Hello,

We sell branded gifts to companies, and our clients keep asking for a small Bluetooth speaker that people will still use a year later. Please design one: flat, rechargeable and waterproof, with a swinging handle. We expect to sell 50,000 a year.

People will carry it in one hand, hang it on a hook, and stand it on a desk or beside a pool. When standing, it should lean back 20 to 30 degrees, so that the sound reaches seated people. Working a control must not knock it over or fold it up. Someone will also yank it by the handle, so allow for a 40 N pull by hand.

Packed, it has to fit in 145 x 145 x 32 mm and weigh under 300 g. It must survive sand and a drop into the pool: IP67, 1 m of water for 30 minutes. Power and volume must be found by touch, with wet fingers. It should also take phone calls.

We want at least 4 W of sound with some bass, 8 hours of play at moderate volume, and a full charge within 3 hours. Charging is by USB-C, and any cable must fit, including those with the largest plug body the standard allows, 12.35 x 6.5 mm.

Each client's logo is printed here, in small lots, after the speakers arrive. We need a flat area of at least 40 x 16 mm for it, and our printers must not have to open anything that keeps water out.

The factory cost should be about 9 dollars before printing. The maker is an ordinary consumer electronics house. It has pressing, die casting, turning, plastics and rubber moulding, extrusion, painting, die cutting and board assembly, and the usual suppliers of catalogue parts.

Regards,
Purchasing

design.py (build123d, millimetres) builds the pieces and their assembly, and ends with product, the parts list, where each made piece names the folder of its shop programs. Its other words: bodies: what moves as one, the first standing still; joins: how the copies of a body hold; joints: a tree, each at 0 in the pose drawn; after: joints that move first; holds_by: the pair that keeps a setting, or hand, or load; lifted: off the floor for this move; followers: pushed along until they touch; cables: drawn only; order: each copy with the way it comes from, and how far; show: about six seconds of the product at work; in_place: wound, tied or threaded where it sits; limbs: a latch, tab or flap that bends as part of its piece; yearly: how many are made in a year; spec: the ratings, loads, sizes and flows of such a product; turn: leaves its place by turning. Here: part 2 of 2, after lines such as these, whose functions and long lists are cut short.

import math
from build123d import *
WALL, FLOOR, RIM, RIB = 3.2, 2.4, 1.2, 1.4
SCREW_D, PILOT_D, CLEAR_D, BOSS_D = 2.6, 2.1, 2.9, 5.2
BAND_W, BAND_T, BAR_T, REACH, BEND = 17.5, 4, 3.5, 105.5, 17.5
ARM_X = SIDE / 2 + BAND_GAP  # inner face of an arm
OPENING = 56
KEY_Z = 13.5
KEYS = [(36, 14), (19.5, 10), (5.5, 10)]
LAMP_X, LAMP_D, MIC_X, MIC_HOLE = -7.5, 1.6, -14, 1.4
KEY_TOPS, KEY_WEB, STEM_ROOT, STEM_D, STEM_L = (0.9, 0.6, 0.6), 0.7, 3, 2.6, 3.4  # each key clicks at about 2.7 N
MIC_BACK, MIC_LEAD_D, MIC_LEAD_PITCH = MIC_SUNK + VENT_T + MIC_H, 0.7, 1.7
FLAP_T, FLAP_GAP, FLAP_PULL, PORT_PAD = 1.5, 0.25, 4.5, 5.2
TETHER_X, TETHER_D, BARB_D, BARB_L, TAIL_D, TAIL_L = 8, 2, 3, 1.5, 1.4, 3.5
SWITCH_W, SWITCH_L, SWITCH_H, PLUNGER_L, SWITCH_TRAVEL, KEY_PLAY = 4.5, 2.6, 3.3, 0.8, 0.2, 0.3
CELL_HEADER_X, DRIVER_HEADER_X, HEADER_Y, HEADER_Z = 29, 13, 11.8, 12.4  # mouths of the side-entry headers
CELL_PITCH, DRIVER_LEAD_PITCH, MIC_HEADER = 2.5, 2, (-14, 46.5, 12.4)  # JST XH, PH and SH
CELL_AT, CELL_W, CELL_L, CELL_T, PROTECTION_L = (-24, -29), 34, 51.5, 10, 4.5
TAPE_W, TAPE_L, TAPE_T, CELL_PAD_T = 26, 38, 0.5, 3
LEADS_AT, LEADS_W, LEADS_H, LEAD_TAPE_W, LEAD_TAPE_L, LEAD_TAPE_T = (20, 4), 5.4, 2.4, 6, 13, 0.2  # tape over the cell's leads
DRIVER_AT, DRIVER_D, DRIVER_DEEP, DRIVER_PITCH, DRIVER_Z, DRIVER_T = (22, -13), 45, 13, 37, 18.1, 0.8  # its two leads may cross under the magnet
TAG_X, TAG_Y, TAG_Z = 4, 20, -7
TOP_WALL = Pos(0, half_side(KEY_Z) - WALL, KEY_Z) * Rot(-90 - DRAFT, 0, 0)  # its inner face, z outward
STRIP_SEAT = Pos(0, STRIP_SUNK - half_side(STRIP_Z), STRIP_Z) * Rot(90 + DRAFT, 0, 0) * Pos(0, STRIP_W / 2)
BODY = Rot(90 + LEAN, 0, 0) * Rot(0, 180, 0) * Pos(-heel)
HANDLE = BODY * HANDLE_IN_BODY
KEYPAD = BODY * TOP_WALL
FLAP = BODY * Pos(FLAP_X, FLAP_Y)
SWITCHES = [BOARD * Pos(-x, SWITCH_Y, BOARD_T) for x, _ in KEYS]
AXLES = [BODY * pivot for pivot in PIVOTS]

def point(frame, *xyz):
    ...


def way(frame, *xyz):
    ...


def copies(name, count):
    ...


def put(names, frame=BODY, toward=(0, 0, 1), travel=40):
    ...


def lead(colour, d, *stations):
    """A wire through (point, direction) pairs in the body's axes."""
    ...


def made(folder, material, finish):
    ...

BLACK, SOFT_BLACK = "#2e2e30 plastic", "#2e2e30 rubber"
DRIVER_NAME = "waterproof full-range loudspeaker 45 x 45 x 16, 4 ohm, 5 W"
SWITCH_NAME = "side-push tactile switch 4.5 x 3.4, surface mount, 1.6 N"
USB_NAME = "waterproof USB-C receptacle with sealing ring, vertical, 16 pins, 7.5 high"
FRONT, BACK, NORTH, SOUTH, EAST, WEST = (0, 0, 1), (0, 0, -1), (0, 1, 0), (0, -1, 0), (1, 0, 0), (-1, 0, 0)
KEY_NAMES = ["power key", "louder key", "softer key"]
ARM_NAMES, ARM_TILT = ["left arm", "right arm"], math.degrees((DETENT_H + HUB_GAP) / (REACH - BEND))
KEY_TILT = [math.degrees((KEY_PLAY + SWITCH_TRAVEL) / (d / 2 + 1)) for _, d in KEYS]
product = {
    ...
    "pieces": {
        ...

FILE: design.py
        "Radiator diaphragm": made("radiator", "rubber EPDM", "black rubber"),
        "Radiator weight": made("radiator_weight", "steel DC01", "blackened steel"),
        "Radiator ring": made("radiator_ring", "ASA", BLACK),
        "Grille bush": made("grille_bush", "silicone", "black rubber"),
        "Grille": made("grille", "ASA", BLACK),
        "Name plate": made("name_plate", "aluminium 5052-H32", "black anodised"),
        "Insert": {"bought": "INSERT M3x4"},

        "Friction ring": {"bought": "ORING 5x2", "material": "rubber EPDM"},
        "Screw seal": {"bought": "ORING 2.5x1", "material": "rubber EPDM"},
        "Case screw": {"bought": "thread-forming screw for plastics 2.6 x 10, washer head 6.5", "material": "stainless steel 304", "finish": "stainless steel",
                       "grams": 0.7, "threads": [{"male": True, "d": SCREW_D, "pitch": -1.17, "from": [0, 0, 0], "to": [0, 0, -10]}]},
        "Board screw": {"bought": "TAPPING 2.6x10"},
        "Driver screw": {"bought": "TAPPING 2.6x5"},
        "Driver frame": {"bought": DRIVER_NAME, "material": "zinc steel", "finish": "zinc steel", "grams": 42},
        "Driver cone": {"bought": DRIVER_NAME, "material": "rubber", "finish": "black rubber", "grams": 2},
        "Driver terminals": {"bought": DRIVER_NAME, "material": "tinned brass on fibre board", "finish": "tin", "grams": 0.15},
        "Cell": {"bought": "lithium polymer pouch cell 103450, 3.7 V, 1800 mAh, with protection board, thermistor and three leads to an XH plug",
                 "material": "foil pouch, lithium polymer", "finish": "silver foil", "grams": 35},
        "Lead tape": {"bought": "self-adhesive acetate cloth tape 6 wide, 0.2 thick", "material": "acetate cloth", "finish": "black", "grams": 0.03},
        "Microphone": {"bought": "electret condenser microphone 4015 with two leads to an SH plug, -42 dB", "material": "aluminium", "finish": "aluminium", "grams": 0.05},
        "Microphone potting": {"bought": "epoxy potting resin", "material": "epoxy resin", "finish": "black plastic", "grams": 0.03},
        "Microphone membrane": {"bought": "self-adhesive waterproof acoustic vent 3.7", "material": "ePTFE fabric", "finish": "black", "grams": 0.01},
        "Pressure vent": {"bought": "self-adhesive waterproof pressure vent 7.6", "material": "ePTFE fabric", "finish": "black", "grams": 0.02},
        "USB socket": {"bought": USB_NAME, "material": "stainless steel", "finish": "stainless steel", "grams": 0.7},
        "USB seal": {"bought": USB_NAME, "material": "silicone", "finish": "black rubber", "grams": 0.02},
        "Switch": {"bought": SWITCH_NAME, "material": "pa6", "finish": "tin", "grams": 0.1},
        "Switch plunger": {"bought": SWITCH_NAME, "material": "pa6", "finish": "black plastic", "grams": 0.01},
    },
    "bodies": {
        "body": ["Housing-1"],
        "handle": ["Handle-1", *copies("Handle foot", 2)],
        "flap": ["Port flap-1"],
        **{f"plunger {n}": [f"Switch plunger-{n}"] for n in (1, 2, 3)},
    },
    "joins": [
        *[[name, "Housing-1", "press"] for name in copies("Insert", 2)],  # the knurls are melted in
        *[[f"Pivot screw-{n}", f"Insert-{n}", "glue"] for n in (1, 2)],  # thread locker of a kind that ASA bears
        *[[name, "Handle-1", "glue"] for name in copies("Handle foot", 2)],
        *[[f"Pivot cap-{n}", f"Pivot screw-{n}", "snap"] for n in (1, 2)],
        *[[name, "Housing-1", "glue"] for name in ("Foot strip-1", "Cell tape-1", "Lead tape-1")],
        *[[name, "Main board-1", "solder"] for name in copies("Switch", 3) + ["USB socket-1"]],
        *[[name, "Keypad-1", "press"] for name in ("Housing-1", "Key retainer-1", "Light pipe-1", "Microphone-1")],
        ["Microphone membrane-1", "Microphone-1", "glue"],
        ["Microphone potting-1", "Key retainer-1", "glue"],
        *[[name, "Cell-1", "glue"] for name in ("Cell tape-1", "Cell pad-1")],
        ["Gasket-1", "Baffle-1", "press"],
        ["Radiator diaphragm-1", "Radiator weight-1", "overmould"],
        ["Radiator ring-1", "Baffle-1", "weld"],  # ultrasonic; the ridge that melts is left out
        ["Pressure vent-1", "Baffle-1", "glue"],
        *[[name, other, "press"] for name in copies("Grille bush", 4) for other in ("Baffle-1", "Grille-1")],
        ["Name plate-1", "Grille-1", "glue"],
    ],
    "joints": [
        {"name": "swing", "type": "hinge", "on": "body", "moves": "handle", "at": point(HANDLE, 0, 0, 0), "axis": way(BODY, 1, 0, 0),
         "holds_by": ["Friction ring-1", "Handle-1"], "lifted": True},
        {"name": "flap", "type": "turn-slide", "on": "body", "moves": "flap", "at": point(FLAP, TETHER_X, 0, PORT_PAD), "axis": way(BODY, *BACK),
         "range": {"slide": [0, FLAP_PULL], "turn": [0, 180]}, "after": {"flap.slide": FLAP_PULL}, "holds_by": ["Port flap-1", "Housing-1"]},
        *[{"name": f"switch {n}", "type": "slide", "on": "body", "moves": f"plunger {n}", "at": point(place, 0, SWITCH_L / 2, SWITCH_H / 2),
           "axis": way(BODY, *SOUTH), "range": [0, SWITCH_TRAVEL]} for n, place in enumerate(SWITCHES, 1)],
    ],
    "limbs": [
        # Each arm springs outward against its O-ring as its ridge climbs out of a groove
        *[{"name": name, "of": "Handle-1", "box": [[side * ARM_X - BAND_T - 1, BEND - REACH, -BAND_W / 2 - 1], [side * ARM_X + BAND_T + 1, BAND_W / 2 + 1, BAND_W / 2 + 1]],
           "at": point(HANDLE, side * (ARM_X + BAND_T / 2), BEND - REACH, 0), "axis": way(HANDLE, 0, 0, -side), "range": [0, ARM_TILT]}
          for name, side in zip(ARM_NAMES, (1, -1))],
        *[{"name": name, "of": "Keypad-1", "box": [[x - 0.28 * d, -0.28 * d, -STEM_L - 1], [x + 0.28 * d, 0.28 * d, WALL + 1]],
           "at": point(KEYPAD, x - d / 2, 0, 0), "axis": way(KEYPAD, 0, 1, 0), "range": [0, tilt]}
          for name, (x, d), tilt in zip(KEY_NAMES, KEYS, KEY_TILT)],
    ],
    "followers": [{"joint": f"switch {n}", "between": [f"Switch plunger-{n}", key], "toward": -1} for n, key in enumerate(KEY_NAMES, 1)]
    + [{"joint": arm, "between": [arm, "Housing-1"], "toward": -1} for arm in ARM_NAMES],
    "cables": [  # each long enough to be plugged in before the board is lowered; the plugs are left out
        *[lead(colour, 1.4, ((CELL_AT[0] + 12 + 2 * i, CELL_AT[1] + CELL_L / 2, FLOOR + TAPE_T + CELL_T / 2), NORTH),
               ((-4, 4.5 - 1.6 * i, 5), EAST), ((LEADS_AT[0], LEADS_AT[1] - 1.6 * i, 3.8), EAST), ((DRIVER_AT[0] + TAG_X + 7 + i * CELL_PITCH, 4, 8), FRONT),  # they rise beside the driver's tags
               ((CELL_HEADER_X + i * CELL_PITCH, HEADER_Y, HEADER_Z), NORTH)) for i, colour in ((1, "red"), (0, "black"), (-1, "white"))],
        *[lead(colour, 1.2, ((DRIVER_AT[0] + i * TAG_X, DRIVER_AT[1] + TAG_Y, DRIVER_Z + TAG_Z - 0.6), NORTH),
               ((24 + i, 22, 4), NORTH), ((18, 29 + i, 4), WEST), ((12 - i, 22, 4), SOUTH),
               ((DRIVER_HEADER_X - i, 12, 5), SOUTH), ((DRIVER_HEADER_X - i, 7.5, 9), FRONT),
               ((DRIVER_HEADER_X - i * DRIVER_LEAD_PITCH / 2, HEADER_Y, HEADER_Z), NORTH)) for i, colour in ((1, "red"), (-1, "black"))],
        *[lead(colour, MIC_LEAD_D, ((MIC_X + i * MIC_LEAD_PITCH / 2, TOP_WALL.position.Y - MIC_BACK, KEY_Z), SOUTH),
               ((MIC_X + i * MIC_LEAD_PITCH / 2, 50, 9), BACK), ((-9 + i / 2, 44, 4), SOUTH), ((-7, 38 - i / 2, 4), WEST), ((-11 - i / 2, 43, 5.5), NORTH),
               ((MIC_HEADER[0] - i / 2, *MIC_HEADER[1:]), FRONT)) for i, colour in ((1, "red"), (-1, "black"))],
    ],

    "order": [
        {"put": ["Housing-1"]},
        *[put([f"Insert-{n}"], axle, travel=10) for n, axle in enumerate(AXLES, 1)],
        put(["Port flap-1"], toward=BACK, travel=20),
        {"group": "microphone", "steps": [{"put": ["Microphone-1"]}, put(["Microphone membrane-1"], KEYPAD, travel=10)]},
        {"group": "keys", "steps": [
            {"put": ["Key retainer-1"]},
            put(["Light pipe-1"], KEYPAD, travel=15),
            put(["Keypad-1"], KEYPAD, travel=15),
            put(["@microphone"], KEYPAD, BACK, 10),
            {"put": ["Microphone potting-1"], "in_place": "poured"}]},
        {"put": ["@keys"], "path": [way(BODY, 0, -WALL - 0.5, 0), way(BODY, 0, 0, 30)]},
        put(["Cell tape-1"]),
        put(["Cell-1"]),
        put(["Cell pad-1"]),
        {"group": "board", "steps": [
            {"put": ["Main board-1"]},
            put(["USB socket-1", "USB seal-1"], toward=BACK),
            *[put([f"Switch-{n}", f"Switch plunger-{n}"], toward=BACK) for n in (1, 2, 3)]]},
        put(["@board"]),
        put(copies("Board screw", 3)),
        put(["Lead tape-1"]),
        {"group": "radiator", "steps": [{"put": ["Radiator weight-1"]}, put(["Radiator diaphragm-1"])]},  # they leave the mould as one
        {"group": "front", "steps": [
            {"put": ["Baffle-1"]},
            put(["@radiator"]),
            put(["Radiator ring-1", "Pressure vent-1", *copies("Grille bush", 4)]),
            put(["Driver frame-1", "Driver cone-1", "Driver terminals-1"], toward=BACK),
            put(copies("Driver screw", 4), toward=BACK),
            put(["Gasket-1"], toward=BACK)]},
        put(["@front"]),
        *[{"group": f"sealed screw {n}", "steps": [{"put": [f"Case screw-{n}"]}, put([f"Screw seal-{n}"], toward=BACK, travel=15)]} for n in range(1, 9)],
        *[put([f"@sealed screw {n}"]) for n in range(1, 9)],
        put(["Handle-1"], HANDLE, BACK, 60),  # its ridges slide along the grooves
        *[put([f"{name}-{n}"], axle, travel=15) for name in ("Friction ring", "Pivot screw", "Pivot cap") for n, axle in enumerate(AXLES, 1)],
        put(copies("Handle foot", 2), HANDLE, SOUTH, 10),
        put(["Foot strip-1"], BODY * STRIP_SEAT, travel=10),
        put(["Grille-1"]),
        put(["Name plate-1"]),
    ],
    "show": [
        {"move": {"power key": KEY_TILT[0]}, "seconds": 0.4},
        {"move": {"power key": 0}, "light": True, "seconds": 0.4},
        {"move": {"louder key": KEY_TILT[1]}, "seconds": 0.3},
        {"move": {"louder key": 0}, "seconds": 0.3},
        {"move": {"flap.slide": FLAP_PULL}, "seconds": 0.3},
        {"move": {"flap.turn": 180}, "seconds": 0.6},
        {"move": {"flap.turn": 0}, "seconds": 0.6},
        {"move": {"flap.slide": 0}, "seconds": 0.3},
        {"move": {"swing": 180 - OPENING}, "seconds": 1.5},
        {"move": {"swing": 0}, "seconds": 1.5},
    ],
    "spec": {
        "grams": 270, "volts": 3.7, "watts": 5,
        "run_hours": 10,  # at a moderate volume, 180 mA
        "ip": 67,  # with the flap shut: what keeps water out at 1 m keeps dust out too
        "loads": [{"on": "Handle-1", "newtons": 50, "way": way(HANDLE, *SOUTH), "at": point(HANDLE, 0, BAR_T - REACH, 0)}],  # a tug on the handle
    },
}
